We want to add a small pneumatic slide to our range: air in, and a table moves 50 mm and back with a gripper or a part on it. Our dealers sell to people who build assembly and test machines, and those customers keep asking for one that fits between stations. Figure on 3,000 a year. It should carry 1 kg in any orientation, push at least 40 N out and 35 N back at 6 bar, and reach 0.8 m/s in mid-stroke. It has to take 0.03 J at each end without a hard bang, yet finish in the same place every time. The guide must hold 962 N static sideways through its middle, or 8 Nm in pitch, which is 120 N pressing down at the front tool face with the slide in. Users should be able to trim 15 mm off the stroke at the home end and 30 mm at the far end.

With the slide in, keep everything within 47 mm wide, 27 mm high and 180 mm long, and under 450 g. Air is 1.5 to 8 bar, the room 0 to 60 °C. No bronze, brass or PTFE in it, because some customers ban them. It has to fit what dealers already stock: M3 air fittings up to 8 mm across, from the side or the rear; 3 mm proximity switches for C-slots; M4 screws and 7 mm H7 centring sleeves at 10 mm pitch on base, table and tool face. People must be able to bolt it down from above or from below.

Works cost has to stay under €110. We're a precision machining shop. We can pay for a couple of small dies and some small moulds, but no big tooling, and two fitters put everything together by hand.

---

Coordinates: x from the housing's left face, y along the stroke from its rear face, z up from the base.

**1. What the loads ask for**

- Thrust: a 10 mm piston gives 0.6 × 78.5 = 47 N out at 6 bar. An 8 mm piston gives 30 N and fails.
- Return: a 4 mm rod leaves 66 mm², so 40 N. A 5 mm rod would leave 35.3 N, with nothing for friction.
- Lifting 1 kg plus about 0.15 kg of moving parts takes 11 N.
- Landing: 0.03 J allows √(2 × 0.03 / 1.15) = 0.23 m/s with 1 kg, and about 0.6 m/s empty. So 0.8 m/s is for mid-stroke only.
- Hard knock: if a cushion wears out, 0.03 J into an assumed 25 kN/mm gives √(2 × 30 × 25,000) ≈ 1,200 N. That is the load for the parts in its path; their strength must still be worked out.

**2. Where the cylinder goes**

Mounting screws must go down from above, so they use the table's centre line, x 16.5. A cylinder under the table would lie across them. I put the bore beside the table, at x 31.7, z 9.7.

A matching cylinder on the left would balance the push, but the housing would then be 2 × (42 − 16.5) = 51 mm wide, over the 47 mm limit. With one cylinder it is 42 mm. The price is a yaw moment: held on the front stop at 8 bar, 63 N × 21.5 mm = 1.4 Nm.

**3. A guide that leaves the middle free**

A bought rail and carriage would also sit on the mounting line. A plain slide leaves that line open, but with 1 kg at the extended tool face its supports carry about 29 N. At a friction of 0.15 that costs 4.4 N of the 10 N return thrust at 1.5 bar.

I use one row of caged 2.5 mm balls along each flank of the table. Gothic grooves of 1.35 mm radius touch each ball at four points, so one row on each side is enough for loads up, down and sideways, and the table needs only 6.8 mm of height.

At full stroke, table and raceways overlap by 110.6 − 50 = 60.6 mm. The cage is 59 mm long and holds 17 balls. Sideways, each ball carries 962 / 17 = 57 N, or 40 N at each 45° contact. I estimate 2,050 MPa there, where 4,200 would dent; this needs a wheel dressed to the true arch, and a test.

**4. An aluminium housing with steel tracks**

A hardened steel housing would weigh nearly three times an aluminium one and need far more grinding, which the €110 can't carry. The housing is 6061-T6, with two 100Cr6 raceways in slots in its walls. The table is case-hardened 16MnCr5 and carries its own grooves.

The left raceway is a gib. Five M2.5 set screws, 20 mm apart, take up the play; then both raceways are bonded. This lets fitters set preload by hand instead of sorting balls by size.

**5. Soft landing, fixed end**

Rubber alone would let the end position wander. My cushion rises from about 8 to 19 N over 3.1 mm, or 3.6 N/mm, so 1 bar more would move the table about 2 mm. Metal alone gives the bang.

Each stop therefore has both: an acetal plunger stands 3.1 mm proud of a hardened steel nose and squeezes an HNBR rod behind it. The energy taken is about 13.4 N × 3.1 mm = 0.04 J, an estimate to test. Fully squeezed, the rod fills 2.8² × 22 / (3.8² × 15.4) = 78% of its bore, which leaves room for swelling when hot.

Both stops are the same M6 × 0.5 cartridge, set with a 3.5 mm key from the rear and locked by a clamp. The home stop sits in the cover and trims 18.5 mm. The far stop rides on a carrier behind the table and trims 15.5 mm; the block that it strikes moves back 10 or 20 mm, for 35.5 mm in all.

**6. Piston and rod that stop short of the ends**

Retracted, the piston stays 1 mm from the cover's spigot. Extended, its washer stays 2.5 mm from the gland.

The rod's coupling floats 0.3 mm all round in the yoke, so guide and bore need not line up exactly. The 4 mm rod buckles at about 2.9 kN over 90 mm, against 63 N. The rod runs in an acetal bush and the piston on an acetal wear ring, which avoids bronze and PTFE.

**7. Air and switches without outside pipes**

Both side ports are on the cover, 9 mm apart, so two 8 mm fittings clear each other by 1 mm. Two rear ports are plugged. A 3 mm passage in the housing takes air forward to the rod side.

At 0.8 m/s, air moves at about 31 m/s in the 1.6 mm drillings (78.5 / 2.0 × 0.8). A ring magnet on the piston works switches in two C-slots that point at the bore. The user supplies two hoses, a 5/2 valve and exhaust throttles; there is no wiring on the slide beyond the switches.

**8. Making it at 3,000 a year**

- Housing and cover: small hollow extrusions. The housing's brings the channel, C-slots and air passage, so these run straight through. Bore, seats and threads are machined.
- Yoke (6061-T6) and carrier (7075-T6): milled.
- Table, raceways and stop block: bar, milled soft, hardened, then ground only where balls run or parts locate or strike.
- Piston, rod, gland, spacer, bushes, coupling and stop cartridges: turned.
- Ball cages: small acetal mould. Clamps: metal injection moulded.
- Cage stopper: laser-cut 1 mm strip, with no tool.
- Bought: balls, seals, O-rings, HNBR rods, magnet, screws, nut, washers, dowels, plugs and retaining ring.

**9. Assembly and service**

1. Press the closing balls and dowel into the housing; lay in the raceways; screw on the stop block from below.
2. Insert gland with bush and seal, spacer and retaining ring from the front.
3. Insert piston and rod from the rear. Fit the coupling, holding the piston by its slot.
4. Fit the carrier with its stop to the table, and lower the table in.
5. Slide in both ball cages with the gib slack. Set the five screws, bond the raceways, fit the cage stopper.
6. Fit yoke and rod nut, then cover, plugs and home stop.
7. Set both ends; test for leaks at 8 bar and free travel at 1.5 bar.

Cushions come out with their cartridges from the rear. The rod seal needs the yoke, coupling and cage stopper off first.

**10. Check against the brief**

- Stroke 50 mm: met at 6 bar lying level, to be tested there lifting 1 kg, and not met at the lowest pressures (see below).
- Thrust: to be tested. By area it is 47 N out and 39.6 N back, which leaves 7 and 4.6 N for friction.
- 1 kg in any orientation: to be tested at 6 bar. Returning upward, 39.6 − 11.3 − 19 leaves 9 N for friction. Missed at 1.5 bar, where the return stroke's 9.9 N can't lift it (see the question below).
- 0.8 m/s: to be tested. With 1 kg that is 0.37 J, and a fixed throttle sets only one speed, so a way to slow the table before the stop must be worked out; the model has none.
- 0.03 J: to be tested. It depends on exhaust throttles, because 47 N over 3.1 mm would add 0.15 J by itself.
- Same end place every time: to be tested. It holds only while the air presses the table on to the metal stops.
- Guide, 962 N or 8 Nm: to be tested. Each holds alone, about the cages' middle: 8 Nm puts 8,000 × 27.2 / 9,430 × √2 = 33 N on an end ball's contacts, under the 40 N in section 3. Extended, 8 Nm is only 87 N at the tool face, and 962 N sideways on the table's middle makes about 25 Nm, three times as much: about 200 N on an end ball, or 3,100 MPa by the same estimate, so the test must include it.
- Trim: met, 18.5 and 35.5 mm against 15 and 30. Moving the block means unbolting the slide, and nothing stops a sleeve being screwed right out. That stays open: the sleeves need a feature that keeps them in.
- Size: met, 42 × 24 × 162.5 mm with the stops right out, within 47 × 27 × 180.
- Mass: met at about 380 g, under 450 g.
- 1.5 to 8 bar: missed in part. Below about 3.3 bar, lying level, the table rests on its cushions, and at 1.5 bar I estimate a stroke of about 44 mm. A cushion soft enough for 1.5 bar would not take 0.03 J. Question for the buyer: may 1.5 bar be the lowest pressure for light loads only, with the full stroke promised from about 3.3 bar lying level and about 5 bar lifting 1 kg (11.3 + 19 + 3 N of friction, at 6.6 N per bar)? The model that follows doesn't have this answer in it yet, and can't be released without it. The 3.3 and 5 bar assume rubber of exactly 75 Shore A and a guessed friction. Rubber 5 Shore harder pushes back about a third more, 25 N for 19, and lifting 1 kg then takes about 6 bar, so measure both pressures with the hardest rubber allowed before promising them.
- 0 to 60 °C: to be tested.
- Fittings: met, from the side or the rear. Fittings and plugs seal on the flat face at all four ports, because an 8 mm fitting would bridge a 5.5 mm spot face and need a seal thicker than its 0.5 mm depth. The rear ports are 9.5 mm apart, so two 8 mm fittings clear each other by 1.5 mm.
- Switches: they fit the slots, 3.1 mm wide at the neck; that the magnet works them is to be tested.
- M4 grid, and bolting from above or below: met. Threads and 7 mm seats lie on a 10 mm grid on all three faces; screws from above pass the table's 8.2 mm holes, and four threads in the base take those from below.
- No bronze, brass or PTFE: met in the parts, which are aluminium, steel, acetal, polyamide, nitrile rubber and a neodymium magnet. The grease must be chosen without PTFE too.
- €110: not costed, which must be done before release. The extrusions, separate raceways and shared stop cartridge serve it.
- Tooling: met, with two small dies and small moulds.
- Hand assembly: not shown. Two fitters have about an hour between them for each slide (2 × 1,600 h / 3,000), so the steps must be timed.

design.py (build123d, millimetres) builds the pieces and their assembly, and ends with product, the parts list, where each made piece names the folder of its shop programs. Its other words: bodies: what moves as one, the first standing still; joins: how the copies of a body hold; joints: a tree, each at 0 in the pose drawn; after: joints that move first; holds_by: the pair that keeps a setting, or hand, or load; flexible: thin and springy; stops: copies that meet at the end of a range; couples: gears, screws, belts and cables; followers: pushed along until they touch; springs: their two ends; order: each copy with the way it comes from, and how far; show: about six seconds of the product at work; stands: false if it is held, hung or bolted down; mounted: what a wall, door or bench holds; planet: wheels on a carrier; carries: the load of its use; yearly: how many are made in a year; spec: the ratings, loads, sizes and flows of such a product; drives: what moves each axis; tools: tool points with their payload. Part 1 of 2:

FILE: design.py
"""Pneumatic mini slide: 10 mm piston, 50 mm stroke, ball-cage guide, elastomer stops with a metal end position.

x runs across from the housing's left face, y along the stroke from the housing's rear face, z up from the base.
Places in the cross-section are (x, z); an outline's corner is (x, z, radius).
"""

import math

from build123d import *


# Cylinder
STROKE = 50
BORE, ROD_D = 10, 4
BORE_AT = (31.7, 9.7)  # low on the right, under both sensor slots
PASSAGE_AT, PASSAGE_D = (24.4, 6.4), 3  # air to the rod side, in line with the lower plug
REAR_FEED_AT, REAR_FEED_D = (33, 10.5), 2  # air to the rear chamber, in line with the upper plug
CROSS_Y, CROSS_D = 68, 2  # from the passage into the bore
SIDE_BALL_D, END_BALL_D, BALL_GRIP, BALL_SINK = 2.5, 3.5, 0.05, 0.2  # closing balls

# Threads: pitch and clearance hole
PITCH = {2: 0.4, 2.5: 0.45, 3: 0.5, 4: 0.7}
OVERRUN = {size: 4 * pitch for size, pitch in PITCH.items()}  # a blind thread past its screw's tip: the tap's lead, and the screw's tolerance
CLEAR = {2: 2.4, 2.5: 2.8, 3: 3.4, 4: 4.3}
CAP_SCREW = {2: (3.8, 2, 1.5), 2.5: (4.5, 2.5, 2), 3: (5.5, 3, 2.5)}  # ISO 4762: head diameter, height, socket
CAP_BORE = {2.5: (4.7, 2.7), 3: (6, 3.1)}  # counterbore diameter and depth
WASHER_D, WASHER_BORE, WASHER_T = 7, 3.2, 0.5  # ISO 7089 M3
NUT_AF, NUT_HEX_H, NUT_H, NUT_COLLAR_D = 5.5, 2.4, 4, 5.2  # ISO 10511 M3, with a nylon insert
DOWEL_D, DOWEL_L, DOWEL_PILOT, DOWEL_DEPTH = 2.5, 6, 2.3, 3.9  # ISO 2338
DOWEL_TIGHT, DOWEL_FIT, DOWEL_SLIP = 2.48, 2.51, 2.6  # reamed to press, reamed to locate, and drilled where a spigot or a ledge locates too
LEAD, FACE_BREAK = 0.3, 0.15  # lead-in chamfers, broken edges
DRILL_POINT, MILLED_R = 118, 1.6

# Housing
WIDTH, HEIGHT, LENGTH = 42, 23.4, 111.6
CROWN_AT, CROWN_R = (31, 11.4), 12.25
EDGE_R, END_BREAK = 0.3, 0.1
GUIDE_X = 16.5
CHANNEL_HALF, CHANNEL_FLOOR, CHANNEL_R = 11.5, 8, 3
CHANNEL_RAMP_X, CHANNEL_STEP_X, CHANNEL_SHELF, SHELF_R = 18.9, 21, 16.7, 3  # room for the carrier
BEVEL_ANGLE, WALL_BEVEL = 30, 0.9
SENSOR_SLOTS = [((33.9, 19.2), 13), ((38.7, 16.7), 45)]  # C-slots for 3 mm proximity switches: centre, lean
SLOT_R, SLOT_WIDE, SLOT_NECK, SLOT_SHOULDER, SLOT_EDGE_R = 1.85, 3.9, 3.1, 1.1, 0.15
COVER_SCREWS = [(4.7, 3.9), (38.2, 3.9), (24.2, 13.8)]
COVER_SCREW_L = 25
COVER_DOWEL_AT = (10.5, 3.9)

# Mounting grid: M4 screws and 7 H7 centring sleeves at 10 mm pitch
GRID, GRID_START = 10, 34
ACCESS_D, SEAT_D, SEAT_DEPTH, TABLE_SEAT_BREAK = 8.2, 7, 1.6, 0.1
ACCESS_YS = [GRID_START + GRID * k for k in (0, 1, 4, 5)]
TABLE_TAP_YS = [GRID_START + GRID * k for k in (2, 3, 6, 7)]
BASE_TAP_YS = [GRID_START + GRID * k for k in (-1, 2, 3, 6)]
MOUNT_BORE_D, MOUNT_BORE_DEPTH = 7.5, 4.3

# Ball guide
BALL_D, BALL_COUNT, BALL_PITCH = 2.5, 17, 3.4  # lightly preloaded by the gib screws, and drawn just touching
BALL_Z, GUIDE_GAP = 20, 1.2
BALL_HALF = CHANNEL_HALF - GUIDE_GAP / 2
# Gothic arches of 0.54 ball diameters touch at 45 degrees: 2,050 MPa at the rated load or moment, where 4,200 would dent them.
ARCH_R, RELIEF_W, RELIEF_DEPTH, BALL_LEAD_R = 1.35, 1, 0.9, 1.4
ARCH_OFFSET = (ARCH_R - BALL_D / 2) * math.sqrt(0.5)
RACE_T, RACE_H, BOND = 2.3, 4.4, 0.03
# Both raceways lie on the floors of their seats, the right one against its back too. The left one is a gib: it is slack while the cages go in,
# its screws set an even preload along the stroke, and retaining compound is then wicked in behind both.
GIB_GAP, GIB_SCREW_D, GIB_SCREW_L, GIB_SOCKET_AF, GIB_SOCKET_DEPTH = 0.1, 2.5, 2.5, 1.3, 1
GIB_YS = [GRID_START + GRID * k for k in range(-1, 8, 2)]
GIB_BACK = GUIDE_X - CHANNEL_HALF - RACE_T
CAGE_L, CAGE_H, CAGE_T, CAGE_POCKET_D = 59, 4.3, 0.9, 2.7
CAGE_RIB_T, CAGE_RIB_W, CAGE_RIB_ROOT, CAGE_SHUT_OFF = 1.7, 1.2, 1.8, 5
STOPPER_T, STOPPER_PLAY = 1, 0.25
RACE_L = LENGTH - STOPPER_T - 0.1
CAGE_Y = (LENGTH - STOPPER_T) / 2
STOPPER_SCREWS = [(3.1, 14), (24, 14)]
STOPPER_SCREW_L = 5
STOPPER_TAP_DEPTH = STOPPER_SCREW_L - STOPPER_T + OVERRUN[2]
STOPPER_OUTLINE = [(1, 11.5, 1.5), (26, 11.5, 1.5), (31, 15, 1.5), (31, 22.1, 1.5), (27.3, 22.1, 0.5),
                   (27.3, 16.6, 1), (5.7, 16.6, 1), (5.7, 22.1, 0.5), (1, 22.1, 1.5)]

# Table
TABLE_TOP, TABLE_W, TABLE_L = 24, 24, 112
TABLE_BOTTOM, LIP_ROOT_R = 17.2, 0.5
TABLE_LIP = 0.2  # a land in place of a knife edge
FLANK_HALF = CHANNEL_HALF - GUIDE_GAP
FLANK_TOP = TABLE_TOP - TABLE_LIP - (TABLE_W / 2 - FLANK_HALF) * math.tan(math.radians(BEVEL_ANGLE))
CARRIER_JOINT_Z, YOKE_JOINT_Z = 20.2, 19.8
CARRIER_SCREWS = [(GUIDE_X + s * 5.5, CARRIER_JOINT_Z) for s in (-1, 1)]
CARRIER_DOWEL_AT = (GUIDE_X, CARRIER_JOINT_Z)
YOKE_SCREWS = [(GUIDE_X + s * 6.8, YOKE_JOINT_Z) for s in (-1, 1)]
YOKE_DOWELS = [(GUIDE_X + s * 3.1, YOKE_JOINT_Z) for s in (-1, 1)]
CARRIER_SCREW_L, YOKE_SCREW_L = 10, 12
HEEL_SCREW_AT, HEEL_SCREW_L, HEEL_SCREW_ENTRY = (17, 8.5), 8, 3  # (x, y) of the M2.5 screw from below
HEEL_TAP_DEPTH = HEEL_SCREW_ENTRY + OVERRUN[2.5]
HEEL_DRILL_DEPTH = HEEL_TAP_DEPTH + 2 * PITCH[2.5]

# Rear cover
COVER_L, INSET, COVER_BOTTOM, COVER_TOP = 20.5, 0.25, 0.3, 23.2
COVER_TAP_DEPTH = COVER_SCREW_L - COVER_L + CAP_BORE[3][1] + OVERRUN[3]
COVER_STEP, COVER_LEDGE = (31.4, 17.6), (37.6, 14)
FLUTE_Z, FLUTE_R, FLUTE_DEPTH = 21.5, 0.75, 0.45
WINDOW_LEFT, WINDOW_RIGHT, WINDOW_BOTTOM, WINDOW_TOP, WINDOW_LOW_TOP = 5.2, 20.2, 7.5, 17, 14.4
WINDOW_BIG_R, WINDOW_R, WINDOW_ARC_R = 3.1, 0.5, 4.5
POCKET_DEPTH, POCKET_BEVEL = 9, 1.7
PORT_DEPTH, PORT_DRILLING = 5, 1.6  # M3 air ports; fittings and plugs seal on the flat face
SIDE_PORT_Z = 7.8
EXTEND_PORT, RETRACT_PORT = (-4.5, SIDE_PORT_Z), (-13.5, SIDE_PORT_Z)  # (y, z) on the right side, with room for two 8 mm fittings
SIDE_FEED_AT = (BORE_AT[0], SIDE_PORT_Z)  # from the front side port to the rear chamber
SPIGOT_D, SPIGOT_L, SPIGOT_GROOVE_Y = 9.95, 3.5, 1.2
RING_BORE, RING_CORD, RING_GROOVE_D, RING_GROOVE_W = 8, 1, 8.4, 1.3  # O-ring 8 x 1
TRANSFER_D, TRANSFER_DEPTH = 5, 0.75  # O-ring 3 x 1
PLUG_AF, PLUG_HEAD, PLUG_SLOT = 4.5, 2, 0.8
PLUG_THREAD, PLUG_WASHER_D, PLUG_WASHER_T = 3.5, 4.4, 0.5

# Stops
REAR_STOP_AT, FRONT_STOP_AT = (16.2, 18.9), (10.2, 13.3)
REAR_CLAMP_ANGLE, FRONT_CLAMP_ANGLE = 5.5, -9.5
SLEEVE_D, SLEEVE_PITCH, SLEEVE_L, SLEEVE_END_D = 6, 0.5, 32, 4.9  # M6 x 0.5
SOCKET_AF, SOCKET_MOUTH, SOCKET_DEPTH, SOCKET_PILOT_DEPTH = 3.5, 4.1, 3.5, 4.5
NOSE_D, NOSE_L, NOSE_SHANK_D, NOSE_SHANK_L, NOSE_BORE = 5.3, 1, 3.83, 2.5, 2.3
CUSHION, PLUNGER_D, PLUNGER_COLLAR_D, PLUNGER_COLLAR_L = 3.1, 2.15, 3.65, 1.5
BUFFER_BORE, BUFFER_FLOOR, BUFFER_D, BUFFER_FREE = 3.8, 23.5, 2.8, 22  # the squeezed buffer keeps room to bulge in its bore
# The buffer goes in greased, and is the softest that takes the rated 0.03 J. The table reaches its metal stops from about 3.3 bar,
# and at 6 bar with its payload in any orientation; at a lower pressure it rests on the cushion.
BUFFER_SHORE = 75  # Shore A
BUFFER_FITTED = BUFFER_FLOOR - NOSE_L - NOSE_SHANK_L - PLUNGER_COLLAR_L
FRONT_STOP_Y = 2.5  # its nose, with the table retracted
REAR_ADJUST, FRONT_ADJUST = 18.5, 15.5  # the block moves two grid steps more: 35.5 at the front
CLAMP_ARM, CLAMP_EYE_D, CLAMP_W, CLAMP_PROUD, CLAMP_EYE_SINK, CLAMP_ROOT_R, CLAMP_EDGE_R = 6, 7.5, 5, 0.2, 0.3, 0.6, 0.3
# The stop's thread lifts the eye by 0 to 0.5 off the pocket's floor. The tongue is relieved underneath, so it has 0.6 to 1.1 of air, and needs 0.35 to cock.
CLAMP_T, CLAMP_PLAY, CLAMP_RELIEF, CLAMP_POCKET_DEPTH = 5, 0.1, 0.6, 5
CLAMP_HEAD_D, CLAMP_HEAD_H, CLAMP_BORE, CLAMP_SCREW_L = 3.5, 1.8, 3.7, 8  # 0.25 N m on the screw holds the stop with 0.75 N m
CLAMP_TAP_DEPTH = CLAMP_HEAD_H - CLAMP_PROUD + CLAMP_SCREW_L + OVERRUN[2.5]  # from the carrier's rear face
CARRIER_L, CARRIER_HALF, CARRIER_TOP = 8.5, 11.1, 23.5
CARRIER_LEFT, CARRIER_BOTTOM, CARRIER_RAMP_X, CARRIER_R, CARRIER_WAIST = 5.8, 8.8, 18.7, 3.1, (14.8, 16)
CARRIER_PLAY, CARRIER_SCREW_BORE, CARRIER_SCREW_LEAD = 0.5, 5.7, 0.2
CARRIER_TAP_DEPTH = CARRIER_SCREW_L - CARRIER_L + CAP_BORE[3][1] + OVERRUN[3]
CARRIER_LEDGE_L = 1.2  # it lies under the table, clocks the carrier and lengthens the stop's thread
HEEL_L, HEEL_LEFT, HEEL_RIGHT, HEEL_BOTTOM, HEEL_R = 12, 13.6, 20.3, 9.8, 2  # screwed under the table, it takes the moment of the front stop's knock
HEEL_SEAT_Z = TABLE_BOTTOM + HEEL_SCREW_ENTRY - HEEL_SCREW_L
SCALLOP, SCALLOP_DEPTH = [(0.5, 11.7, MILLED_R), (6.5, 16.7, MILLED_R), (6.5, 19, MILLED_R), (0.5, 24, MILLED_R)], 0.8
BLOCK_X, BLOCK_W, BLOCK_L, BLOCK_H, BLOCK_SINK, BLOCK_PLAY, BLOCK_SEAT_R = 9, 6, 20.5, 9.6, 2, 0.2, 2.1
FOOT_D, FOOT_H, FOOT_LEAD, FOOT_SEAT_D, FOOT_SEAT_DEPTH = 5.8, 1.4, 0.2, 5.85, 1.3  # the block stands on two round feet, which take the stop's knock
BLOCK_Y, BLOCK_Z = FRONT_STOP_Y + STROKE, CHANNEL_FLOOR - BLOCK_SINK - FOOT_SEAT_DEPTH + FOOT_H
BLOCK_HOLES = [6.5, 6.5 + GRID]
BLOCK_SCREW_YS = [BLOCK_Y + BLOCK_HOLES[0] + GRID * k for k in (-2, -1, 0, 1)]
BLOCK_RUN_OUT = 1.7  # the groove's round corners lie just beyond the block's outer places
BLOCK_SEAT_YS = (BLOCK_Y - 2 * GRID - BLOCK_RUN_OUT, BLOCK_Y + BLOCK_L + BLOCK_RUN_OUT)
BLOCK_SCREW_L, BLOCK_SLOT_W, BLOCK_HEAD_W, BLOCK_HEAD_DEPTH = 6, 3.2, 5.8, 3.1  # one slot in the base for both screws
BLOCK_TAP_DEPTH = BLOCK_HEAD_DEPTH + BLOCK_SCREW_L - BLOCK_Z + FOOT_H + OVERRUN[3]

# Piston, rod and gland
PISTON_Y, PISTON_D, PISTON_LAND, PISTON_GROOVE_D, PISTON_GROOVE_W, PISTON_HUB_D = 4.5, 9.7, 1.2, 6.6, 2, 4.95
PISTON_CROWN, PISTON_SLOT_W, PISTON_SLOT_DEPTH = 3.2, 1.5, 1.2  # a driver in the slot holds piston and rod while their threads are tightened
MAGNET_D, MAGNET_BORE, MAGNET_T = 9, 5, 2.5
WEAR_RING_D, WEAR_RING_T, STACK_PLAY = 9.92, 3, 0.1  # the rod's washer bears on the hub, and leaves the magnet unloaded
PISTON_HEAD = PISTON_CROWN + PISTON_GROOVE_W + PISTON_LAND
PISTON_L = PISTON_HEAD + MAGNET_T + WEAR_RING_T + STACK_PLAY
SEAL_W, LIP_SQUEEZE = 1.6, 0.2
GLAND_Y, GLAND_L, GLAND_NOSE_L, GLAND_D, GLAND_SEAT_D, GLAND_GROOVE_Z = 69.5, 11, 7, 10.9, 11, 2.6
GLAND_BORE, GLAND_BORE_DEPTH, GLAND_MOUTH = 6.5, 9.3, 4.8
SPACER_L, SPACER_BORE, SPACER_FLOOR = 24, 8.5, 2  # it brings the retaining ring within the pliers' reach
GLAND_PLAY = 0.3  # end play for the stack's tolerances; the air holds gland and spacer against the ring
CLIP_Y = GLAND_Y + GLAND_L + SPACER_L + GLAND_PLAY
BUSH_D, BUSH_BORE, BUSH_L, ROD_SEAL_L = 6.56, 4.15, 6, 3  # pressing in closes the bore to 4.09
CLIP_GROOVE_D, CLIP_GROOVE_W, CLIP_T, CLIP_LUG = 11.4, 1.1, 1, 3.3  # DIN 472 11 x 1
ROD_THREAD, ROD_REAR_THREAD, ROD_FRONT_THREAD, ROD_RELIEF_D, ROD_RELIEF_W = 3, 6, 14.5, 2.3, 1.2
PISTON_TAP_DEPTH = ROD_REAR_THREAD - WASHER_T + OVERRUN[3]
ROD_FLATS_AF, ROD_FLATS_L, ROD_FLATS_BACK, ROD_FLATS_R = 3.2, 6, 1, 1.5  # spanner flats behind the front shoulder, which never reach the seal in use
COUPLING_AF, COUPLING_L, COUPLING_EDGE, COUPLING_NECK_D, COUPLING_END_PLAY = 7, 5, 0.55, 4.6, 0.15
ROD_Y = PISTON_Y + PISTON_L + WASHER_T
ROD_L = TABLE_L - COUPLING_L - ROD_Y

# Yoke
YOKE_T = 10
YOKE_TAP_DEPTH = YOKE_SCREW_L - YOKE_T + CAP_BORE[3][1] + OVERRUN[3]
YOKE_WEB, YOKE_ROD_HOLE, YOKE_NUT_BORE = 4, 5.2, 9  # the coupling's neck floats 0.3 all round in the web
COUPLING_NECK_L = YOKE_WEB + COUPLING_END_PLAY
YOKE_TAPS = [(GUIDE_X + s * GRID / 2, 9) for s in (-1, 1)]
YOKE_RELIEF_D, YOKE_RELIEF_DEPTH = 4.4, 2.2  # room for the stopper's screw heads
YOKE_SCREW_BORE = 5.8

# Turns that point a piece's z axis
REARWARD, FORWARD, UPWARD, DOWNWARD, RIGHTWARD, LEFTWARD = (90, 0, 0), (-90, 0, 0), (0, 0, 0), (180, 0, 0), (0, 90, 0), (0, -90, 0)


def tan(degrees):
    return math.tan(math.radians(degrees))


SEAL_LEAD_L = LEAD / tan(30)
BORE_END = GLAND_Y + GLAND_NOSE_L - ((GLAND_SEAT_D - BORE) / 2 - LEAD) / tan(DRILL_POINT / 2) - SEAL_LEAD_L


def across(y):
    """The cross-section plane at y; a positive extrusion runs rearward."""
    return Plane.XZ.offset(-y)


def on_face(points, y, way):
    return [Location((x, y, z), way) for x, z in points]


def on_line(x, ys, z, way):
    return [Location((x, y, z), way) for y in ys]


def clamp_screw_at(stop, angle):
    return stop[0] + CLAMP_ARM * math.cos(math.radians(angle)), stop[1] + CLAMP_ARM * math.sin(math.radians(angle))


def round_corners(sketch, corners):
    """Rounds the sketch's corner nearest to each (x, z, radius)."""
    for x, z, radius in corners:
        if radius:
            corner = sketch.vertices().sort_by_distance((x, z, 0))[0]
            sketch = Sketch([sketch.face().fillet_2d(radius, [corner])])
    return sketch


def outline(corners):
    """A polygon with a radius at each corner."""
    with BuildSketch() as shape:
        Polygon(*[corner[:2] for corner in corners], align=None)
    return round_corners(shape.sketch, corners)


def turned(profile):
    """A solid of revolution about z from its (radius, z) profile."""
    with BuildPart() as part:
        with BuildSketch(Plane.XZ):
            Polygon(*profile, align=None)
        revolve(axis=Axis.Z)
    return part.part


def hole(*steps, lead=0, point=False):
    """What a stepped hole takes away: (diameter, depth) from the mouth inward, with a lead-in and a drill point."""
    radius = steps[0][0] / 2
    profile, above = [(0, 0), (radius + lead, 0)], lead
    for k, (diameter, depth) in enumerate(steps):
        if k or lead:
            profile.append((diameter / 2, -above))
        profile.append((diameter / 2, -depth))
        above = depth
    return turned(profile + [(0, -above - point * steps[-1][0] / 2 / tan(DRILL_POINT / 2))])


def drill_depth(size, thread):
    """A blind tapped hole is drilled three pitches deeper than its thread."""
    return thread + 3 * PITCH[size]


def tapped(size, depth):
    return hole((size, depth), (size - PITCH[size], drill_depth(size, depth)), point=True)


REAMED_DEPTH = {DOWEL_TIGHT: DOWEL_L / 2, DOWEL_FIT: DOWEL_L / 2 + LEAD}


def dowel_hole(diameter):
    """A reamed hole's pilot goes further than the reamer."""
    steps = [(diameter, REAMED_DEPTH[diameter]), (DOWEL_PILOT, DOWEL_DEPTH)] if diameter in REAMED_DEPTH else [(diameter, DOWEL_DEPTH)]
    return hole(*steps, lead=LEAD, point=True)


def crowned(left, right, bottom):
    """The rectangle with the rounded upper right edge that housing and yoke share."""
    cx, cz = CROWN_AT[0] - WIDTH + right, CROWN_AT[1]
    side = (right, cz + math.sqrt(CROWN_R**2 - (right - cx) ** 2))
    top = (cx + math.sqrt(CROWN_R**2 - (HEIGHT - cz) ** 2), HEIGHT)
    with BuildSketch() as shape:
        with BuildLine():
            Polyline(top, (left, HEIGHT), (left, bottom), (right, bottom), side)
            RadiusArc(side, top, -CROWN_R)
        make_face()
    return round_corners(shape.sketch, [(left, HEIGHT, EDGE_R), (left, bottom, EDGE_R), (right, bottom, EDGE_R)])


def channel_corners(top, bevel, shelf_r):
    """The room that table and carrier run in, open at the top between two bevels."""
    left, right = GUIDE_X - CHANNEL_HALF, GUIDE_X + CHANNEL_HALF
    lip, ramp = top - bevel * tan(BEVEL_ANGLE), CHANNEL_FLOOR + CHANNEL_STEP_X - CHANNEL_RAMP_X
    over = bevel + 9
    return [(left - over, lip + over * tan(BEVEL_ANGLE), 0), (left, lip, 0.2), (left, CHANNEL_FLOOR, CHANNEL_R), (CHANNEL_RAMP_X, CHANNEL_FLOOR, 2),
            (CHANNEL_STEP_X, ramp, 2), (CHANNEL_STEP_X, CHANNEL_SHELF, SHELF_R), (right, CHANNEL_SHELF, shelf_r), (right, lip, 0.2),
            (right + over, lip + over * tan(BEVEL_ANGLE), 0)]


def sensor_slot():
    """A C-slot that opens along +y."""
    flare = SLOT_SHOULDER - SLOT_EDGE_R
    half = [(SLOT_R, 0), (SLOT_WIDE / 2, flare), (SLOT_NECK / 2, SLOT_SHOULDER), (SLOT_NECK / 2, 6)]
    other = [(-x, y) for x, y in half]
    with BuildSketch() as shape:
        with BuildLine():
            Polyline(*half, *other[::-1])
            ThreePointArc(other[0], (0, -SLOT_R), half[0])
        make_face()
    return round_corners(shape.sketch, [(x, y, SLOT_EDGE_R) for x, y in half[1:3] + other[1:3]])


def housing_section():
    """The housing's profile, without the air passage."""
    with BuildSketch() as shape:
        add(crowned(0, WIDTH, 0))
        add(outline(channel_corners(HEIGHT, WALL_BEVEL, 0.5)), mode=Mode.SUBTRACT)
        for centre, lean in SENSOR_SLOTS:
            with Locations(centre):
                add(sensor_slot(), rotation=-lean, mode=Mode.SUBTRACT)
        mouths = [v for v in shape.vertices() if CROWN_AT[0] < v.X < WIDTH - EDGE_R and v.Y > CROWN_AT[1] and math.dist((v.X, v.Y), CROWN_AT) > CROWN_R - 0.1]
        fillet(mouths, SLOT_EDGE_R)
    return shape.sketch


def stopper_recess():
    """The seat of the cage stopper in the housing's front face."""
    rim = STOPPER_OUTLINE[:4] + STOPPER_OUTLINE[-1:]
    with BuildSketch() as shape:
        add(outline(rim))
        offset(amount=STOPPER_PLAY)
    return shape.sketch


def block_seat():
    """The groove in the channel's floor that guides the stop block, in plan; it is deeper than the block can lift under the table."""
    with BuildSketch() as shape:
        with Locations((BLOCK_X, sum(BLOCK_SEAT_YS) / 2)):
            RectangleRounded(BLOCK_W + BLOCK_PLAY, BLOCK_SEAT_YS[1] - BLOCK_SEAT_YS[0], BLOCK_SEAT_R)
    return shape.sketch


def block_slot(width):
    """The way of the stop block's screws through the base, in plan."""
    with BuildSketch() as shape:
        SlotCenterPoint((BLOCK_X, (BLOCK_SCREW_YS[0] + BLOCK_SCREW_YS[-1]) / 2), (BLOCK_X, BLOCK_SCREW_YS[-1]), width)
    return shape.sketch


def ball_groove():
    """A gothic arch round a ball at the origin, with a grinding relief at its root, which lies toward +x."""
    with BuildSketch() as shape:
        with Locations((-ARCH_OFFSET, -ARCH_OFFSET)):
            Circle(ARCH_R)
        with Locations((-ARCH_OFFSET, ARCH_OFFSET)):
            Circle(ARCH_R, mode=Mode.INTERSECT)
        Rectangle(GUIDE_GAP / 2 + RELIEF_DEPTH, RELIEF_W, align=(Align.MIN, Align.CENTER))
    return shape.sketch


def make_housing():
    with BuildPart() as housing:
        with BuildSketch(across(0)):
            add(housing_section())
        extrude(amount=-LENGTH)
        ends = housing.faces().sort_by(Axis.Y)
        chamfer(ends[0].edges() + ends[-1].edges(), END_BREAK)
        # Air passage, and the seats of the raceways
        with BuildSketch(across(0)):
            with Locations(PASSAGE_AT):
                Circle(PASSAGE_D / 2)
            with Locations((GIB_BACK - GIB_GAP, BALL_Z - RACE_H / 2)):
                Rectangle(2 * (CHANNEL_HALF + RACE_T) + GIB_GAP, RACE_H + BOND, align=Align.MIN)
        extrude(amount=-LENGTH, mode=Mode.SUBTRACT)
        with Locations(on_line(0, GIB_YS, BALL_Z, LEFTWARD)):
            add(hole((GIB_SCREW_D, GIB_BACK)), mode=Mode.SUBTRACT)
        # Bore, with a lead-in for the seals at each end, the gland's conical shoulder and the retaining ring's groove
        seat, clip = GLAND_Y + GLAND_NOSE_L, CLIP_Y
        r, big = BORE / 2, GLAND_SEAT_D / 2
        with Locations(on_face([BORE_AT], 0, FORWARD)):
            add(turned([(0, 0), (r + LEAD, 0), (r, SEAL_LEAD_L), (r, BORE_END), (r + LEAD, BORE_END + SEAL_LEAD_L), (big, seat), (big, clip),
                        (CLIP_GROOVE_D / 2, clip), (CLIP_GROOVE_D / 2, clip + CLIP_GROOVE_W), (big, clip + CLIP_GROOVE_W),
                        (big, LENGTH - LEAD), (big + LEAD, LENGTH), (0, LENGTH)]), mode=Mode.SUBTRACT)
        # Air way to the rod side, closed by two balls
        with Locations(Location((WIDTH, CROSS_Y, PASSAGE_AT[1]), RIGHTWARD)):
            add(hole((SIDE_BALL_D - BALL_GRIP, SIDE_BALL_D), (CROSS_D, WIDTH - PASSAGE_AT[0]), point=True), mode=Mode.SUBTRACT)
        with Locations(on_face([PASSAGE_AT], LENGTH, FORWARD)):
            add(hole((END_BALL_D - BALL_GRIP, END_BALL_D), lead=LEAD), mode=Mode.SUBTRACT)
        # Rear face
        with Locations(on_face(COVER_SCREWS, 0, REARWARD)):
            add(tapped(3, COVER_TAP_DEPTH), mode=Mode.SUBTRACT)
        with Locations(on_face([COVER_DOWEL_AT], 0, REARWARD)):
            add(dowel_hole(DOWEL_TIGHT), mode=Mode.SUBTRACT)
        # Front face
        with BuildSketch(across(LENGTH)):
            add(stopper_recess())
        extrude(amount=STOPPER_T, mode=Mode.SUBTRACT)
        with Locations(on_face(STOPPER_SCREWS, LENGTH - STOPPER_T, FORWARD)):
            add(tapped(2, STOPPER_TAP_DEPTH), mode=Mode.SUBTRACT)
        # Mounting holes with centring seats
        with Locations(on_line(GUIDE_X, ACCESS_YS, 0, DOWNWARD)):
            add(hole((SEAT_D, SEAT_DEPTH), (CLEAR[4], CHANNEL_FLOOR), lead=LEAD), mode=Mode.SUBTRACT)
        with Locations(on_line(GUIDE_X, ACCESS_YS, CHANNEL_SHELF, UPWARD)):
            add(hole((MOUNT_BORE_D, CHANNEL_SHELF - CHANNEL_FLOOR + MOUNT_BORE_DEPTH)), mode=Mode.SUBTRACT)
        with Locations(on_line(GUIDE_X, BASE_TAP_YS, 0, DOWNWARD)):
            add(hole((SEAT_D, SEAT_DEPTH), (4, CHANNEL_FLOOR + 1), lead=LEAD), mode=Mode.SUBTRACT)
        # Seat of the stop block, with its three positions
        with BuildSketch(Plane.XY.offset(CHANNEL_FLOOR - BLOCK_SINK)):
            add(block_seat())
        extrude(amount=BLOCK_SINK + CHANNEL_R, mode=Mode.SUBTRACT)
        with Locations(on_line(BLOCK_X, BLOCK_SCREW_YS, CHANNEL_FLOOR - BLOCK_SINK, UPWARD)):
            add(hole((FOOT_SEAT_D, FOOT_SEAT_DEPTH)), mode=Mode.SUBTRACT)
        extrude(block_slot(BLOCK_HEAD_W), amount=BLOCK_HEAD_DEPTH, mode=Mode.SUBTRACT)
        extrude(block_slot(BLOCK_SLOT_W), amount=CHANNEL_FLOOR, mode=Mode.SUBTRACT)
    return housing.part


def cover_section():
    left, right = INSET, WIDTH - INSET
    with BuildSketch() as shape:
        add(outline([(left, COVER_BOTTOM, EDGE_R), (right, COVER_BOTTOM, EDGE_R), (right, COVER_LEDGE[1], EDGE_R), (*COVER_LEDGE, 0.5),
                     (*COVER_STEP, 0.8), (COVER_STEP[0], COVER_TOP, EDGE_R), (left, COVER_TOP, EDGE_R)]))
        with Locations((left + FLUTE_DEPTH - FLUTE_R, FLUTE_Z)):
            Circle(FLUTE_R, mode=Mode.SUBTRACT)
    return shape.sketch


def window():
    """The opening that the front stop reaches through; its upper edge goes round the rear stop."""
    x, z = REAR_STOP_AT
    knee = (x - math.sqrt(WINDOW_ARC_R**2 - (z - WINDOW_TOP) ** 2), WINDOW_TOP)
    corners = [(*knee, WINDOW_R), (WINDOW_LEFT, WINDOW_TOP, WINDOW_R), (WINDOW_LEFT, WINDOW_BOTTOM, WINDOW_BIG_R),
               (WINDOW_RIGHT, WINDOW_BOTTOM, WINDOW_R), (WINDOW_RIGHT, WINDOW_LOW_TOP, WINDOW_R)]
    with BuildSketch() as shape:
        with BuildLine():
            Polyline(*[corner[:2] for corner in corners], (x, WINDOW_LOW_TOP))
            RadiusArc((x, WINDOW_LOW_TOP), knee, WINDOW_ARC_R)
        make_face()
    return round_corners(shape.sketch, corners)


def cover_pocket():
    """The carrier's room in the cover: the housing's channel, with a cutter's radius on the shelf."""
    return outline(channel_corners(COVER_TOP, POCKET_BEVEL, MILLED_R))


def tongue(shrink=0):
    with BuildSketch() as shape:
        SlotCenterPoint((CLAMP_ARM / 2, 0), (CLAMP_ARM, 0), CLAMP_W - 2 * shrink)
    return shape.sketch


def teardrop(shrink=0):
    """The outline of a clamp's pocket: an eye round the stop, and a tongue along +x."""
    with BuildSketch() as shape:
        Circle(CLAMP_EYE_D / 2 - shrink)
        add(tongue(shrink))
        fillet(shape.vertices().filter_by_position(Axis.X, CLAMP_ARM / 4, CLAMP_ARM / 2), CLAMP_ROOT_R + shrink)
    return shape.sketch


def stop_seat(through, screw_hole):
    """What a stop, its clamp and the clamp's screw take out of a wall, from its rear face."""
    with BuildPart() as seat:
        extrude(teardrop(), amount=-CLAMP_POCKET_DEPTH)
        add(hole((SLEEVE_D, through)))
        with Locations((CLAMP_ARM, 0)):
            add(screw_hole)
    return seat.part


def make_cover():
    rear, right = -COVER_L, WIDTH - INSET
    with BuildPart() as cover:
        with BuildSketch(across(0)):
            add(cover_section())
        extrude(amount=COVER_L)
        chamfer(cover.faces().sort_by(Axis.Y)[0].edges(), FACE_BREAK)
        with BuildSketch(across(0)):
            add(window())
        extrude(amount=COVER_L, mode=Mode.SUBTRACT)
        with BuildSketch(across(0)):
            add(cover_pocket())
        extrude(amount=POCKET_DEPTH, mode=Mode.SUBTRACT)
        # Spigot that closes the bore
        r, root, groove = SPIGOT_D / 2, RING_GROOVE_D / 2, SPIGOT_GROOVE_Y
        with Locations(on_face([BORE_AT], 0, FORWARD)):
            add(turned([(0, 0), (r, 0), (r, groove), (root, groove), (root, groove + RING_GROOVE_W), (r, groove + RING_GROOVE_W),
                        (r, SPIGOT_L - LEAD), (r - LEAD, SPIGOT_L), (0, SPIGOT_L)]))
        with Locations(on_face(COVER_SCREWS, rear, REARWARD)):
            add(hole(CAP_BORE[3], (CLEAR[3], COVER_L)), mode=Mode.SUBTRACT)
        with Locations(on_face([COVER_DOWEL_AT], 0, FORWARD)):
            add(dowel_hole(DOWEL_SLIP), mode=Mode.SUBTRACT)
        with Locations(Location((REAR_STOP_AT[0], rear, REAR_STOP_AT[1]), (90, 0, REAR_CLAMP_ANGLE))):
            add(stop_seat(COVER_L - POCKET_DEPTH, hole((2.5, COVER_L - POCKET_DEPTH))), mode=Mode.SUBTRACT)
        # Air: two M3 ports at the rear, two at the side, and their drillings
        port = (3, PORT_DEPTH), (3 - PITCH[3], drill_depth(3, PORT_DEPTH))
        with Locations(on_face([PASSAGE_AT, REAR_FEED_AT], rear, REARWARD)):
            add(hole(*port, lead=FACE_BREAK, point=True), mode=Mode.SUBTRACT)
        with Locations(on_face([PASSAGE_AT], 0, FORWARD)):
            add(hole((TRANSFER_D, TRANSFER_DEPTH), (PASSAGE_D, PORT_DRILLING / 2 - RETRACT_PORT[0]), point=True), mode=Mode.SUBTRACT)
        with Locations(on_face([REAR_FEED_AT], SPIGOT_L, FORWARD)):
            add(hole((REAR_FEED_D, SPIGOT_L + COVER_L - PORT_DEPTH - 1)), mode=Mode.SUBTRACT)
        with Locations(on_face([SIDE_FEED_AT], SPIGOT_L, FORWARD)):
            add(hole((REAR_FEED_D, SPIGOT_L + REAR_FEED_D / 2 - EXTEND_PORT[0]), point=True), mode=Mode.SUBTRACT)
        for (y, z), (x, _) in ((EXTEND_PORT, SIDE_FEED_AT), (RETRACT_PORT, PASSAGE_AT)):
            with Locations(Location((right, y, z), RIGHTWARD)):
                add(hole(*port, lead=FACE_BREAK, point=True), mode=Mode.SUBTRACT)
                add(hole((PORT_DRILLING, right - x), point=True), mode=Mode.SUBTRACT)
    return cover.part


def make_table():
    left = [(GUIDE_X - TABLE_W / 2, TABLE_TOP), (GUIDE_X - TABLE_W / 2, TABLE_TOP - TABLE_LIP), (GUIDE_X - FLANK_HALF, FLANK_TOP),
            (GUIDE_X - FLANK_HALF, TABLE_BOTTOM + LEAD), (GUIDE_X - FLANK_HALF + LEAD, TABLE_BOTTOM)]
    thick = TABLE_TOP - TABLE_BOTTOM
    with BuildPart() as table:
        with BuildSketch(across(0)) as section:
            Polygon(*left, *[(2 * GUIDE_X - x, z) for x, z in left[::-1]], align=None)
            fillet(section.vertices().filter_by_position(Axis.Y, FLANK_TOP - 0.01, FLANK_TOP + 0.01), LIP_ROOT_R)
            with Locations(Location((GUIDE_X - BALL_HALF, BALL_Z), 0), Location((GUIDE_X + BALL_HALF, BALL_Z), 180)):
                add(ball_groove(), mode=Mode.SUBTRACT)
        extrude(amount=-TABLE_L)
        with Locations(on_line(GUIDE_X, ACCESS_YS, TABLE_TOP, UPWARD)):
            add(hole((ACCESS_D, thick)), mode=Mode.SUBTRACT)
        with Locations(on_line(GUIDE_X, TABLE_TAP_YS, TABLE_TOP, UPWARD)):
            add(hole((SEAT_D, SEAT_DEPTH), (4, thick), lead=TABLE_SEAT_BREAK), mode=Mode.SUBTRACT)
        for y, way, screws, depth, dowels, fit in ((0, REARWARD, CARRIER_SCREWS, CARRIER_TAP_DEPTH, [CARRIER_DOWEL_AT], DOWEL_SLIP),
                                                   (TABLE_L, FORWARD, YOKE_SCREWS, YOKE_TAP_DEPTH, YOKE_DOWELS, DOWEL_FIT)):
            with Locations(on_face(screws, y, way)):
                add(tapped(3, depth), mode=Mode.SUBTRACT)
            with Locations(on_face(dowels, y, way)):
                add(dowel_hole(fit), mode=Mode.SUBTRACT)
        with Locations(Location((*HEEL_SCREW_AT, TABLE_BOTTOM), DOWNWARD)):
            add(hole((2.5, HEEL_TAP_DEPTH), (2.5 - PITCH[2.5], HEEL_DRILL_DEPTH)), mode=Mode.SUBTRACT)
    return table.part


def make_raceway():
    """Lies along y about its middle, with the grooved face at x = 0."""
    top, back = RACE_H / 2, -RACE_T
    with BuildPart() as raceway:
        with BuildSketch(across(0)):
            Polygon((0, top), (back + LEAD, top), (back, top - LEAD), (back, LEAD - top), (back + LEAD, -top), (0, -top), align=None)
            with Locations((GUIDE_GAP / 2, 0)):
                add(ball_groove(), rotation=180, mode=Mode.SUBTRACT)
        extrude(amount=RACE_L / 2, both=True)
        # Lead-ins for the balls
        with Locations(on_line(0, (-RACE_L / 2, RACE_L / 2), 0, RIGHTWARD)):
            add(turned([(0, 0), (BALL_LEAD_R, 0), (0, -BALL_LEAD_R)]), mode=Mode.SUBTRACT)
    return raceway.part


BALL_YS = [(k - (BALL_COUNT - 1) / 2) * BALL_PITCH for k in range(BALL_COUNT)]


def pocket_half():
    """One half of a ball's pocket: open straight upward, and cupped below. The other half is the same turned over, so neither is undercut."""
    r = CAGE_POCKET_D / 2
    with BuildPart() as half:
        with BuildSketch(Plane.XZ):
            Circle(r)
            Rectangle(r, r, align=Align.MIN)
            Rectangle(r, 2 * CAGE_T, align=(Align.MIN, Align.CENTER), mode=Mode.INTERSECT)
        revolve(axis=Axis.Z)
        split(bisect_by=Plane.XZ.rotated((-CAGE_SHUT_OFF, 0, 0)))
    return half.part


POCKET_PLACES = [[Location((0, y, 0), way) for y in BALL_YS] for way in (UPWARD, DOWNWARD)]


def make_cage():
    """A flat strip along y, with a rib on each side that runs in the grooves. Each pocket has a lip at one end above and at the other below,
    and its ball clicks in past one of them."""
    with BuildPart() as cage:
        with BuildSketch():
            RectangleRounded(CAGE_H, CAGE_L, 0.8)
        extrude(amount=CAGE_T / 2, both=True)
        with BuildSketch(across(0)):
            half = [(CAGE_RIB_ROOT / 2, CAGE_T / 2), (CAGE_RIB_W / 2, CAGE_RIB_T / 2), (-CAGE_RIB_W / 2, CAGE_RIB_T / 2), (-CAGE_RIB_ROOT / 2, CAGE_T / 2)]
            Polygon(*half, *[(-x, -z) for x, z in half], align=None)
        extrude(amount=CAGE_L / 2, both=True)
        for places in POCKET_PLACES:
            with Locations(places):
                add(pocket_half(), mode=Mode.SUBTRACT)
    return cage.part


def make_cage_stopper():
    with BuildPart() as stopper:
        with BuildSketch():
            add(outline(STOPPER_OUTLINE))
            with Locations(*STOPPER_SCREWS):
                Circle(CLEAR[2] / 2, mode=Mode.SUBTRACT)
        extrude(amount=STOPPER_T)
    return stopper.part


def carrier_section():
    left, right, side = GUIDE_X - CARRIER_HALF, GUIDE_X + CARRIER_HALF, CHANNEL_STEP_X - CARRIER_PLAY
    return outline([(left, CARRIER_TOP, EDGE_R), (left, CARRIER_WAIST[1], 1), (CARRIER_LEFT, CARRIER_WAIST[0], 3), (CARRIER_LEFT, CARRIER_BOTTOM, CARRIER_R),
                    (CARRIER_RAMP_X, CARRIER_BOTTOM, EDGE_R), (side, CARRIER_BOTTOM + side - CARRIER_RAMP_X, 1.5), (side, TABLE_BOTTOM, SHELF_R + CARRIER_PLAY),
                    (right, TABLE_BOTTOM, 1.2), (right, CARRIER_TOP, EDGE_R)])


def heel_section():
    return outline([(HEEL_LEFT, TABLE_BOTTOM, 0), (HEEL_LEFT, HEEL_BOTTOM, EDGE_R), (HEEL_RIGHT, HEEL_BOTTOM, HEEL_R), (HEEL_RIGHT, TABLE_BOTTOM, 0)])


def make_carrier():
    rear = -CARRIER_L
    with BuildPart() as carrier:
        with BuildSketch(across(0)):
            add(carrier_section())
        extrude(amount=CARRIER_L)
        with BuildSketch(across(0)):
            add(carrier_section())
            Rectangle(HEEL_RIGHT, TABLE_BOTTOM, align=Align.MIN, mode=Mode.INTERSECT)
        extrude(amount=-CARRIER_LEDGE_L)
        with BuildSketch(across(0)):
            add(heel_section())
        extrude(amount=-HEEL_L)
        with BuildSketch(across(rear)):
            add(outline(SCALLOP))
        extrude(amount=-SCALLOP_DEPTH, mode=Mode.SUBTRACT)
        with Locations(Location((FRONT_STOP_AT[0], rear, FRONT_STOP_AT[1]), (90, 0, FRONT_CLAMP_ANGLE))):
            add(stop_seat(CARRIER_L + CARRIER_LEDGE_L, tapped(2.5, CLAMP_TAP_DEPTH)), mode=Mode.SUBTRACT)
        with Locations(on_face(CARRIER_SCREWS, rear, REARWARD)):
            add(hole((CARRIER_SCREW_BORE, CAP_BORE[3][1]), (CLEAR[3], CARRIER_L), lead=CARRIER_SCREW_LEAD), mode=Mode.SUBTRACT)
        with Locations(on_face([CARRIER_DOWEL_AT], 0, FORWARD)):
            add(dowel_hole(DOWEL_TIGHT), mode=Mode.SUBTRACT)
        with Locations(Location((*HEEL_SCREW_AT, HEEL_BOTTOM), DOWNWARD)):
            add(hole((CAP_BORE[2.5][0], HEEL_SEAT_Z - HEEL_BOTTOM), (CLEAR[2.5], TABLE_BOTTOM - HEEL_BOTTOM)), mode=Mode.SUBTRACT)
    return carrier.part


def yoke_section():
    return crowned(INSET, WIDTH - INSET, COVER_BOTTOM)


def make_yoke():
    """Its rear face lies at y = 0."""
    with BuildPart() as yoke:
        with BuildSketch(across(0)):
            add(yoke_section())
        extrude(amount=-YOKE_T)
        ends = yoke.faces().sort_by(Axis.Y)
        chamfer(ends[0].edges() + ends[-1].edges(), FACE_BREAK)
        with Locations(on_face(YOKE_SCREWS, YOKE_T, FORWARD)):
            add(hole((YOKE_SCREW_BORE, CAP_BORE[3][1]), (CLEAR[3], YOKE_T)), mode=Mode.SUBTRACT)
        with Locations(on_face([BORE_AT], YOKE_T, FORWARD)):
            add(hole((YOKE_NUT_BORE, YOKE_T - YOKE_WEB), (YOKE_ROD_HOLE, YOKE_T), lead=LEAD), mode=Mode.SUBTRACT)
        with Locations(on_face(YOKE_TAPS, YOKE_T, FORWARD)):
            add(hole((SEAT_D, SEAT_DEPTH), (4, YOKE_T), lead=LEAD), mode=Mode.SUBTRACT)
        with Locations(on_face(YOKE_DOWELS, 0, REARWARD)):
            add(dowel_hole(DOWEL_TIGHT), mode=Mode.SUBTRACT)
        with Locations(on_face(STOPPER_SCREWS, 0, REARWARD)):
            add(hole((YOKE_RELIEF_D, YOKE_RELIEF_DEPTH)), mode=Mode.SUBTRACT)
    return yoke.part


def make_stop_sleeve():
    """z = 0 is the face of the nose that is pressed into it."""
    r, seat, end = SLEEVE_D / 2, NOSE_D / 2, SLEEVE_END_D / 2
    with BuildPart() as sleeve:
        add(turned([(0, NOSE_L), (seat, NOSE_L), (r, NOSE_L + r - seat), (r, SLEEVE_L - r + end), (end, SLEEVE_L), (0, SLEEVE_L)]))
        with Locations(Location((0, 0, NOSE_L), DOWNWARD)):
            add(hole((BUFFER_BORE, BUFFER_FLOOR - NOSE_L), lead=FACE_BREAK), mode=Mode.SUBTRACT)
        with Locations((0, 0, SLEEVE_L)):
            add(hole((SOCKET_AF, SOCKET_PILOT_DEPTH), lead=(SOCKET_MOUTH - SOCKET_AF) / 2, point=True), mode=Mode.SUBTRACT)
        with BuildSketch(Plane.XY.offset(SLEEVE_L)):
            RegularPolygon(SOCKET_AF / 2, 6, major_radius=False)
        extrude(amount=-SOCKET_DEPTH, mode=Mode.SUBTRACT)
    return sleeve.part


def make_stop_nose():
    """The hardened metal stop, with its face at z = 0; it keeps the plunger in the sleeve."""
    r, shank, length = NOSE_D / 2, NOSE_SHANK_D / 2, NOSE_L + NOSE_SHANK_L
    with BuildPart() as nose:
        add(turned([(0, 0), (r, 0), (r, NOSE_L), (shank, NOSE_L), (shank, length - LEAD), (shank - LEAD, length), (0, length)]))
        with Locations((0, 0, length)):
            add(hole((NOSE_BORE, length)), mode=Mode.SUBTRACT)
    return nose.part


def make_plunger():
    """Its tip lies at z = 0; the collar bears on the buffer."""
    r, collar, stem = PLUNGER_D / 2, PLUNGER_COLLAR_D / 2, CUSHION + NOSE_L + NOSE_SHANK_L
    with BuildPart() as plunger:
        add(turned([(0, 0), (r - LEAD, 0), (r, LEAD), (r, stem), (collar, stem), (collar, stem + PLUNGER_COLLAR_L), (0, stem + PLUNGER_COLLAR_L)]))
    return plunger.part


def make_clamp(eye_bore=SLEEVE_D):
    """A lock nut with a tongue: the screw draws the tongue down, and the eye cocks on the stop's thread. z = 0 is the wall's face."""
    sole = CLAMP_PROUD - CLAMP_T
    with BuildPart() as clamp:
        with BuildSketch(Plane.XY.offset(sole + CLAMP_RELIEF)):
            add(teardrop(CLAMP_PLAY))
        extrude(amount=-CLAMP_EYE_SINK - sole - CLAMP_RELIEF)
        with BuildSketch(Plane.XY.offset(-CLAMP_EYE_SINK)):
            add(tongue(CLAMP_PLAY))
        extrude(amount=CLAMP_EYE_SINK + CLAMP_PROUD)
        fillet(clamp.faces().sort_by(Axis.Z)[-1].edges(), CLAMP_EDGE_R)
        r = CLAMP_EYE_D / 2 - CLAMP_PLAY
        add(turned([(0, sole), (r - LEAD, sole), (r, sole + LEAD), (r, sole + CLAMP_RELIEF), (0, sole + CLAMP_RELIEF)]))
        with Locations((0, 0, CLAMP_PROUD)):
            add(hole((eye_bore, CLAMP_T)), mode=Mode.SUBTRACT)
        with Locations((CLAMP_ARM, 0, CLAMP_PROUD)):
            add(hole((CLAMP_BORE, CLAMP_HEAD_H), (CLEAR[2.5], CLAMP_T), lead=END_BREAK), mode=Mode.SUBTRACT)
    return clamp.part


def make_stop_block():
    """Its underside lies at z = 0, its struck face at y = 0. To move it, both screws are slackened by three turns and pushed in, which lifts
    the feet from their seats; the screws then carry it along their slot, and draw the feet into the next seats."""
    with BuildPart() as block:
        Box(BLOCK_W, BLOCK_L, BLOCK_H, align=(Align.CENTER, Align.MIN, Align.MIN))
        with BuildSketch():
            with Locations(*[(0, y) for y in BLOCK_HOLES]):
                Circle(FOOT_D / 2)
        extrude(amount=-FOOT_H)
        chamfer(block.edges().group_by(Axis.Z)[0], FOOT_LEAD)
        with Locations(on_line(0, BLOCK_HOLES, -FOOT_H, DOWNWARD)):
            add(tapped(3, BLOCK_TAP_DEPTH), mode=Mode.SUBTRACT)
    return block.part


def make_piston():
    r, root, hub = PISTON_D / 2, PISTON_GROOVE_D / 2, PISTON_HUB_D / 2
    with BuildPart() as piston:
        add(turned([(0, 0), (r - LEAD, 0), (r, LEAD), (r, PISTON_CROWN), (root, PISTON_CROWN), (root, PISTON_CROWN + PISTON_GROOVE_W),
                    (r, PISTON_CROWN + PISTON_GROOVE_W), (r, PISTON_HEAD - LEAD), (r - LEAD, PISTON_HEAD), (hub, PISTON_HEAD),
                    (hub, PISTON_L - LEAD), (hub - LEAD, PISTON_L), (0, PISTON_L)]))
        with Locations((0, 0, PISTON_L)):
            add(tapped(ROD_THREAD, PISTON_TAP_DEPTH), mode=Mode.SUBTRACT)
        Box(BORE, PISTON_SLOT_W, 2 * PISTON_SLOT_DEPTH, mode=Mode.SUBTRACT)
    return piston.part


def bushing(outer, inner, length, edge):
    with BuildPart() as ring:
        with BuildSketch():
            Circle(outer / 2)
            Circle(inner / 2, mode=Mode.SUBTRACT)
        extrude(amount=length)
        if edge:
            chamfer(ring.edges().filter_by(GeomType.CIRCLE), edge)
    return ring.part


def make_wear_ring():
    return bushing(WEAR_RING_D, MAGNET_BORE, WEAR_RING_T, LEAD)


def make_rod_bush():
    return bushing(BUSH_D, BUSH_BORE, BUSH_L, LEAD)

def rod_end(length):
    """(radius, distance from the shoulder) of a threaded end, from its tip to the rod."""
    thread, relief, r = ROD_THREAD / 2, ROD_RELIEF_D / 2, ROD_D / 2
    return [(0, length), (thread - 0.4, length), (thread, length - 0.4), (thread, ROD_RELIEF_W), (relief, ROD_RELIEF_W), (relief, 0), (r - FACE_BREAK, 0), (r, -0.4)]


def make_rod():
    """The piston's shoulder lies at z = 0."""
    with BuildPart() as rod:
        add(turned([(r, -z) for r, z in rod_end(ROD_REAR_THREAD)] + [(r, ROD_L + z) for r, z in rod_end(ROD_FRONT_THREAD)[::-1]]))
        with BuildSketch(Plane.XZ):
            with Locations(*[(s * (ROD_FLATS_AF + ROD_D) / 2, ROD_L - ROD_FLATS_BACK - ROD_FLATS_L / 2) for s in (-1, 1)]):
                RectangleRounded(ROD_D, ROD_FLATS_L, ROD_FLATS_R)
        extrude(amount=ROD_D, both=True, mode=Mode.SUBTRACT)
    return rod.part


def make_gland():
    """The nose faces the piston, at z = 0. Bush and seal go in from the other end, which the spacer closes."""
    nose, root, r, groove = SPIGOT_D / 2, RING_GROOVE_D / 2, GLAND_D / 2, GLAND_GROOVE_Z
    cone = [(x, GLAND_NOSE_L - (GLAND_SEAT_D / 2 - x) / tan(DRILL_POINT / 2)) for x in (nose, r)]
    with BuildPart() as gland:
        add(turned([(0, 0), (nose - LEAD, 0), (nose, LEAD), (nose, groove), (root, groove), (root, groove + RING_GROOVE_W), (nose, groove + RING_GROOVE_W),
                    *cone, (r, GLAND_L - FACE_BREAK), (r - FACE_BREAK, GLAND_L), (0, GLAND_L)]))
        with Locations((0, 0, GLAND_L)):
            add(hole((GLAND_BORE, GLAND_BORE_DEPTH), (GLAND_MOUTH, GLAND_L), lead=LEAD), mode=Mode.SUBTRACT)
    return gland.part


def make_spacer():
    """A tube between the gland and the retaining ring; its floor, at z = 0, backs the rod seal."""
    r = GLAND_D / 2
    with BuildPart() as spacer:
        add(turned([(0, 0), (r - LEAD, 0), (r, LEAD), (r, SPACER_L - FACE_BREAK), (r - FACE_BREAK, SPACER_L), (0, SPACER_L)]))
        with Locations((0, 0, SPACER_L)):
            add(hole((SPACER_BORE, SPACER_L - SPACER_FLOOR), (GLAND_MOUTH, SPACER_L)), mode=Mode.SUBTRACT)
    return spacer.part


def hexagon(across_flats, height, edge, both):
    corner = across_flats / math.sqrt(3) + 0.01
    with BuildPart() as prism:
        with BuildSketch():
            RegularPolygon(across_flats / 2, 6, major_radius=False)
        extrude(amount=height)
        foot = [(corner - edge, 0), (corner, edge * tan(30))] if both else [(corner, 0)]
        add(turned([(0, 0), *foot, (corner, height - edge * tan(30)), (corner - edge, height), (0, height)]), mode=Mode.INTERSECT)
    return prism.part


def make_coupling():
    """Screws on to the rod's shoulder at z = 0. The rod nut clamps its washer against the neck, not the yoke, so the rod floats sideways."""
    r, length = COUPLING_NECK_D / 2, COUPLING_L + COUPLING_NECK_L
    with BuildPart() as coupling:
        add(hexagon(COUPLING_AF, COUPLING_L, COUPLING_EDGE, True))
        add(turned([(0, COUPLING_L), (r, COUPLING_L), (r, length - FACE_BREAK), (r - FACE_BREAK, length), (0, length)]))
        with Locations((0, 0, length)):
            add(hole((ROD_THREAD, length)), mode=Mode.SUBTRACT)
    return coupling.part


# Bought parts


def socket_screw(size, length, head, height, socket, edge):
    r, tip = size / 2, 0.12 * size
    with BuildPart() as screw:
        add(turned([(0, -length), (r - tip, -length), (r, tip - length), (r, 0), (head / 2, 0), (head / 2, height), (0, height)]))
        fillet(screw.faces().sort_by(Axis.Z)[-1].edges(), edge)
        with BuildSketch(Plane.XY.offset(height)):
            RegularPolygon(socket / 2, 6, major_radius=False)
        extrude(amount=-0.55 * height, mode=Mode.SUBTRACT)
        with Locations((0, 0, height)):
            add(hole((socket * 0.98, 0.55 * height), lead=0.1 * socket, point=True), mode=Mode.SUBTRACT)
    return screw.part


def make_cap_screw(size, length):
    return socket_screw(size, length, *CAP_SCREW[size], 0.1 * size)


def make_clamp_screw():
    return socket_screw(2.5, CLAMP_SCREW_L, CLAMP_HEAD_D, CLAMP_HEAD_H, CAP_SCREW[2.5][2], 0.45)


def make_gib_screw():
    """ISO 4026, with its socket's face at z = 0."""
    r, tip = GIB_SCREW_D / 2, 0.12 * GIB_SCREW_D
    with BuildPart() as screw:
        add(turned([(0, -GIB_SCREW_L), (r - tip, -GIB_SCREW_L), (r, tip - GIB_SCREW_L), (r, 0), (0, 0)]))
        with BuildSketch():
            RegularPolygon(GIB_SOCKET_AF / 2, 6, major_radius=False)
        extrude(amount=-GIB_SOCKET_DEPTH, mode=Mode.SUBTRACT)
    return screw.part


def make_plug():
    with BuildPart() as plug:
        add(hexagon(PLUG_AF, PLUG_HEAD, 0.25, False))
        add(turned([(0, 0), (0, -PLUG_THREAD), (1.15, -PLUG_THREAD), (1.5, 0.35 - PLUG_THREAD), (1.5, 0)]))
        with Locations((0, 0, PLUG_HEAD)):
            Box(PLUG_SLOT, 2 * PLUG_AF, PLUG_HEAD, mode=Mode.SUBTRACT)
    return plug.part


def make_nut():
    with BuildPart() as nut:
        add(hexagon(NUT_AF, NUT_HEX_H, 0.42, True))
        add(turned([(0, NUT_HEX_H), (NUT_COLLAR_D / 2, NUT_HEX_H), (NUT_COLLAR_D / 2, NUT_H - 0.4), (NUT_COLLAR_D / 2 - 0.4, NUT_H), (0, NUT_H)]))
        Cylinder(ROD_THREAD / 2, 3 * NUT_H, mode=Mode.SUBTRACT)
    return nut.part


def make_washer():
    return bushing(WASHER_D, WASHER_BORE, WASHER_T, 0)


def make_plug_washer():
    return bushing(PLUG_WASHER_D, 3, PLUG_WASHER_T, 0)


def make_ring_magnet():
    return bushing(MAGNET_D, MAGNET_BORE, MAGNET_T, FACE_BREAK)


def make_dowel():
    with BuildPart() as dowel:
        Cylinder(DOWEL_D / 2, DOWEL_L, align=(Align.CENTER, Align.CENTER, Align.MIN))
        chamfer(dowel.edges().filter_by(GeomType.CIRCLE), 0.2)
    return dowel.part


def make_ball(diameter):
    with BuildPart() as ball:
        Sphere(diameter / 2)
    return ball.part


def make_o_ring(bore):
    with BuildPart() as ring:
        Torus((bore + RING_CORD) / 2, RING_CORD / 2)
    return ring.part


def make_piston_seal():
    """Two lips, one for each way, about z = 0."""
    inner, lip, half = PISTON_GROOVE_D / 2 - 0.1, BORE / 2 + LIP_SQUEEZE, SEAL_W / 2
    side = [(inner, half), (inner + 0.6, half), (inner + 0.9, half - 0.35), (lip - 0.4, half), (lip, half - 0.15), (lip - 0.35, 0.15)]
    return turned([(r, -z) for r, z in side] + side[::-1])


def make_rod_seal():
    """A U-cup whose lips face the air at z = 0, with a wiper on its back."""
    outer, inner = GLAND_BORE / 2, ROD_D / 2
    return turned([(inner - LIP_SQUEEZE, 0.3), (inner + 0.3, 0), (inner + 0.6, 1.3), (outer - 0.35, 0), (outer + LIP_SQUEEZE, 0.3), (outer, 1.8), (outer, ROD_SEAL_L),
                   (inner + 0.38, ROD_SEAL_L), (inner + 0.2, ROD_SEAL_L + 1), (inner - 0.1, ROD_SEAL_L + 1), (inner + 0.08, ROD_SEAL_L - 0.6), (inner + 0.08, 1.6)])


def make_buffer(length):
    """An elastomer spring, squeezed to this length: it keeps its volume."""
    with BuildPart() as buffer:
        Cylinder(BUFFER_D / 2 * math.sqrt(BUFFER_FREE / length), length, align=(Align.CENTER, Align.CENTER, Align.MIN))
    return buffer.part


def make_retaining_ring():
    r = CLIP_GROOVE_D / 2
    with BuildPart() as ring:
        with BuildSketch():
            Circle(r)
            with Locations((0, 0.3)):
                Circle(r - 1.2, mode=Mode.SUBTRACT)
            with PolarLocations(r - CLIP_LUG + 1.45, 2, 90 - 30, 120):
                Circle(1.45)
                Circle(0.6, mode=Mode.SUBTRACT)
            with Locations((0, r)):
                Rectangle(1.6, 3, mode=Mode.SUBTRACT)
        extrude(amount=CLIP_T)
    return ring.part


def at(point, y, way):
    return Location((point[0], y, point[1]), way)


REAR_CLAMP_SCREW_AT = clamp_screw_at(REAR_STOP_AT, REAR_CLAMP_ANGLE)
FRONT_CLAMP_SCREW_AT = clamp_screw_at(FRONT_STOP_AT, FRONT_CLAMP_ANGLE)
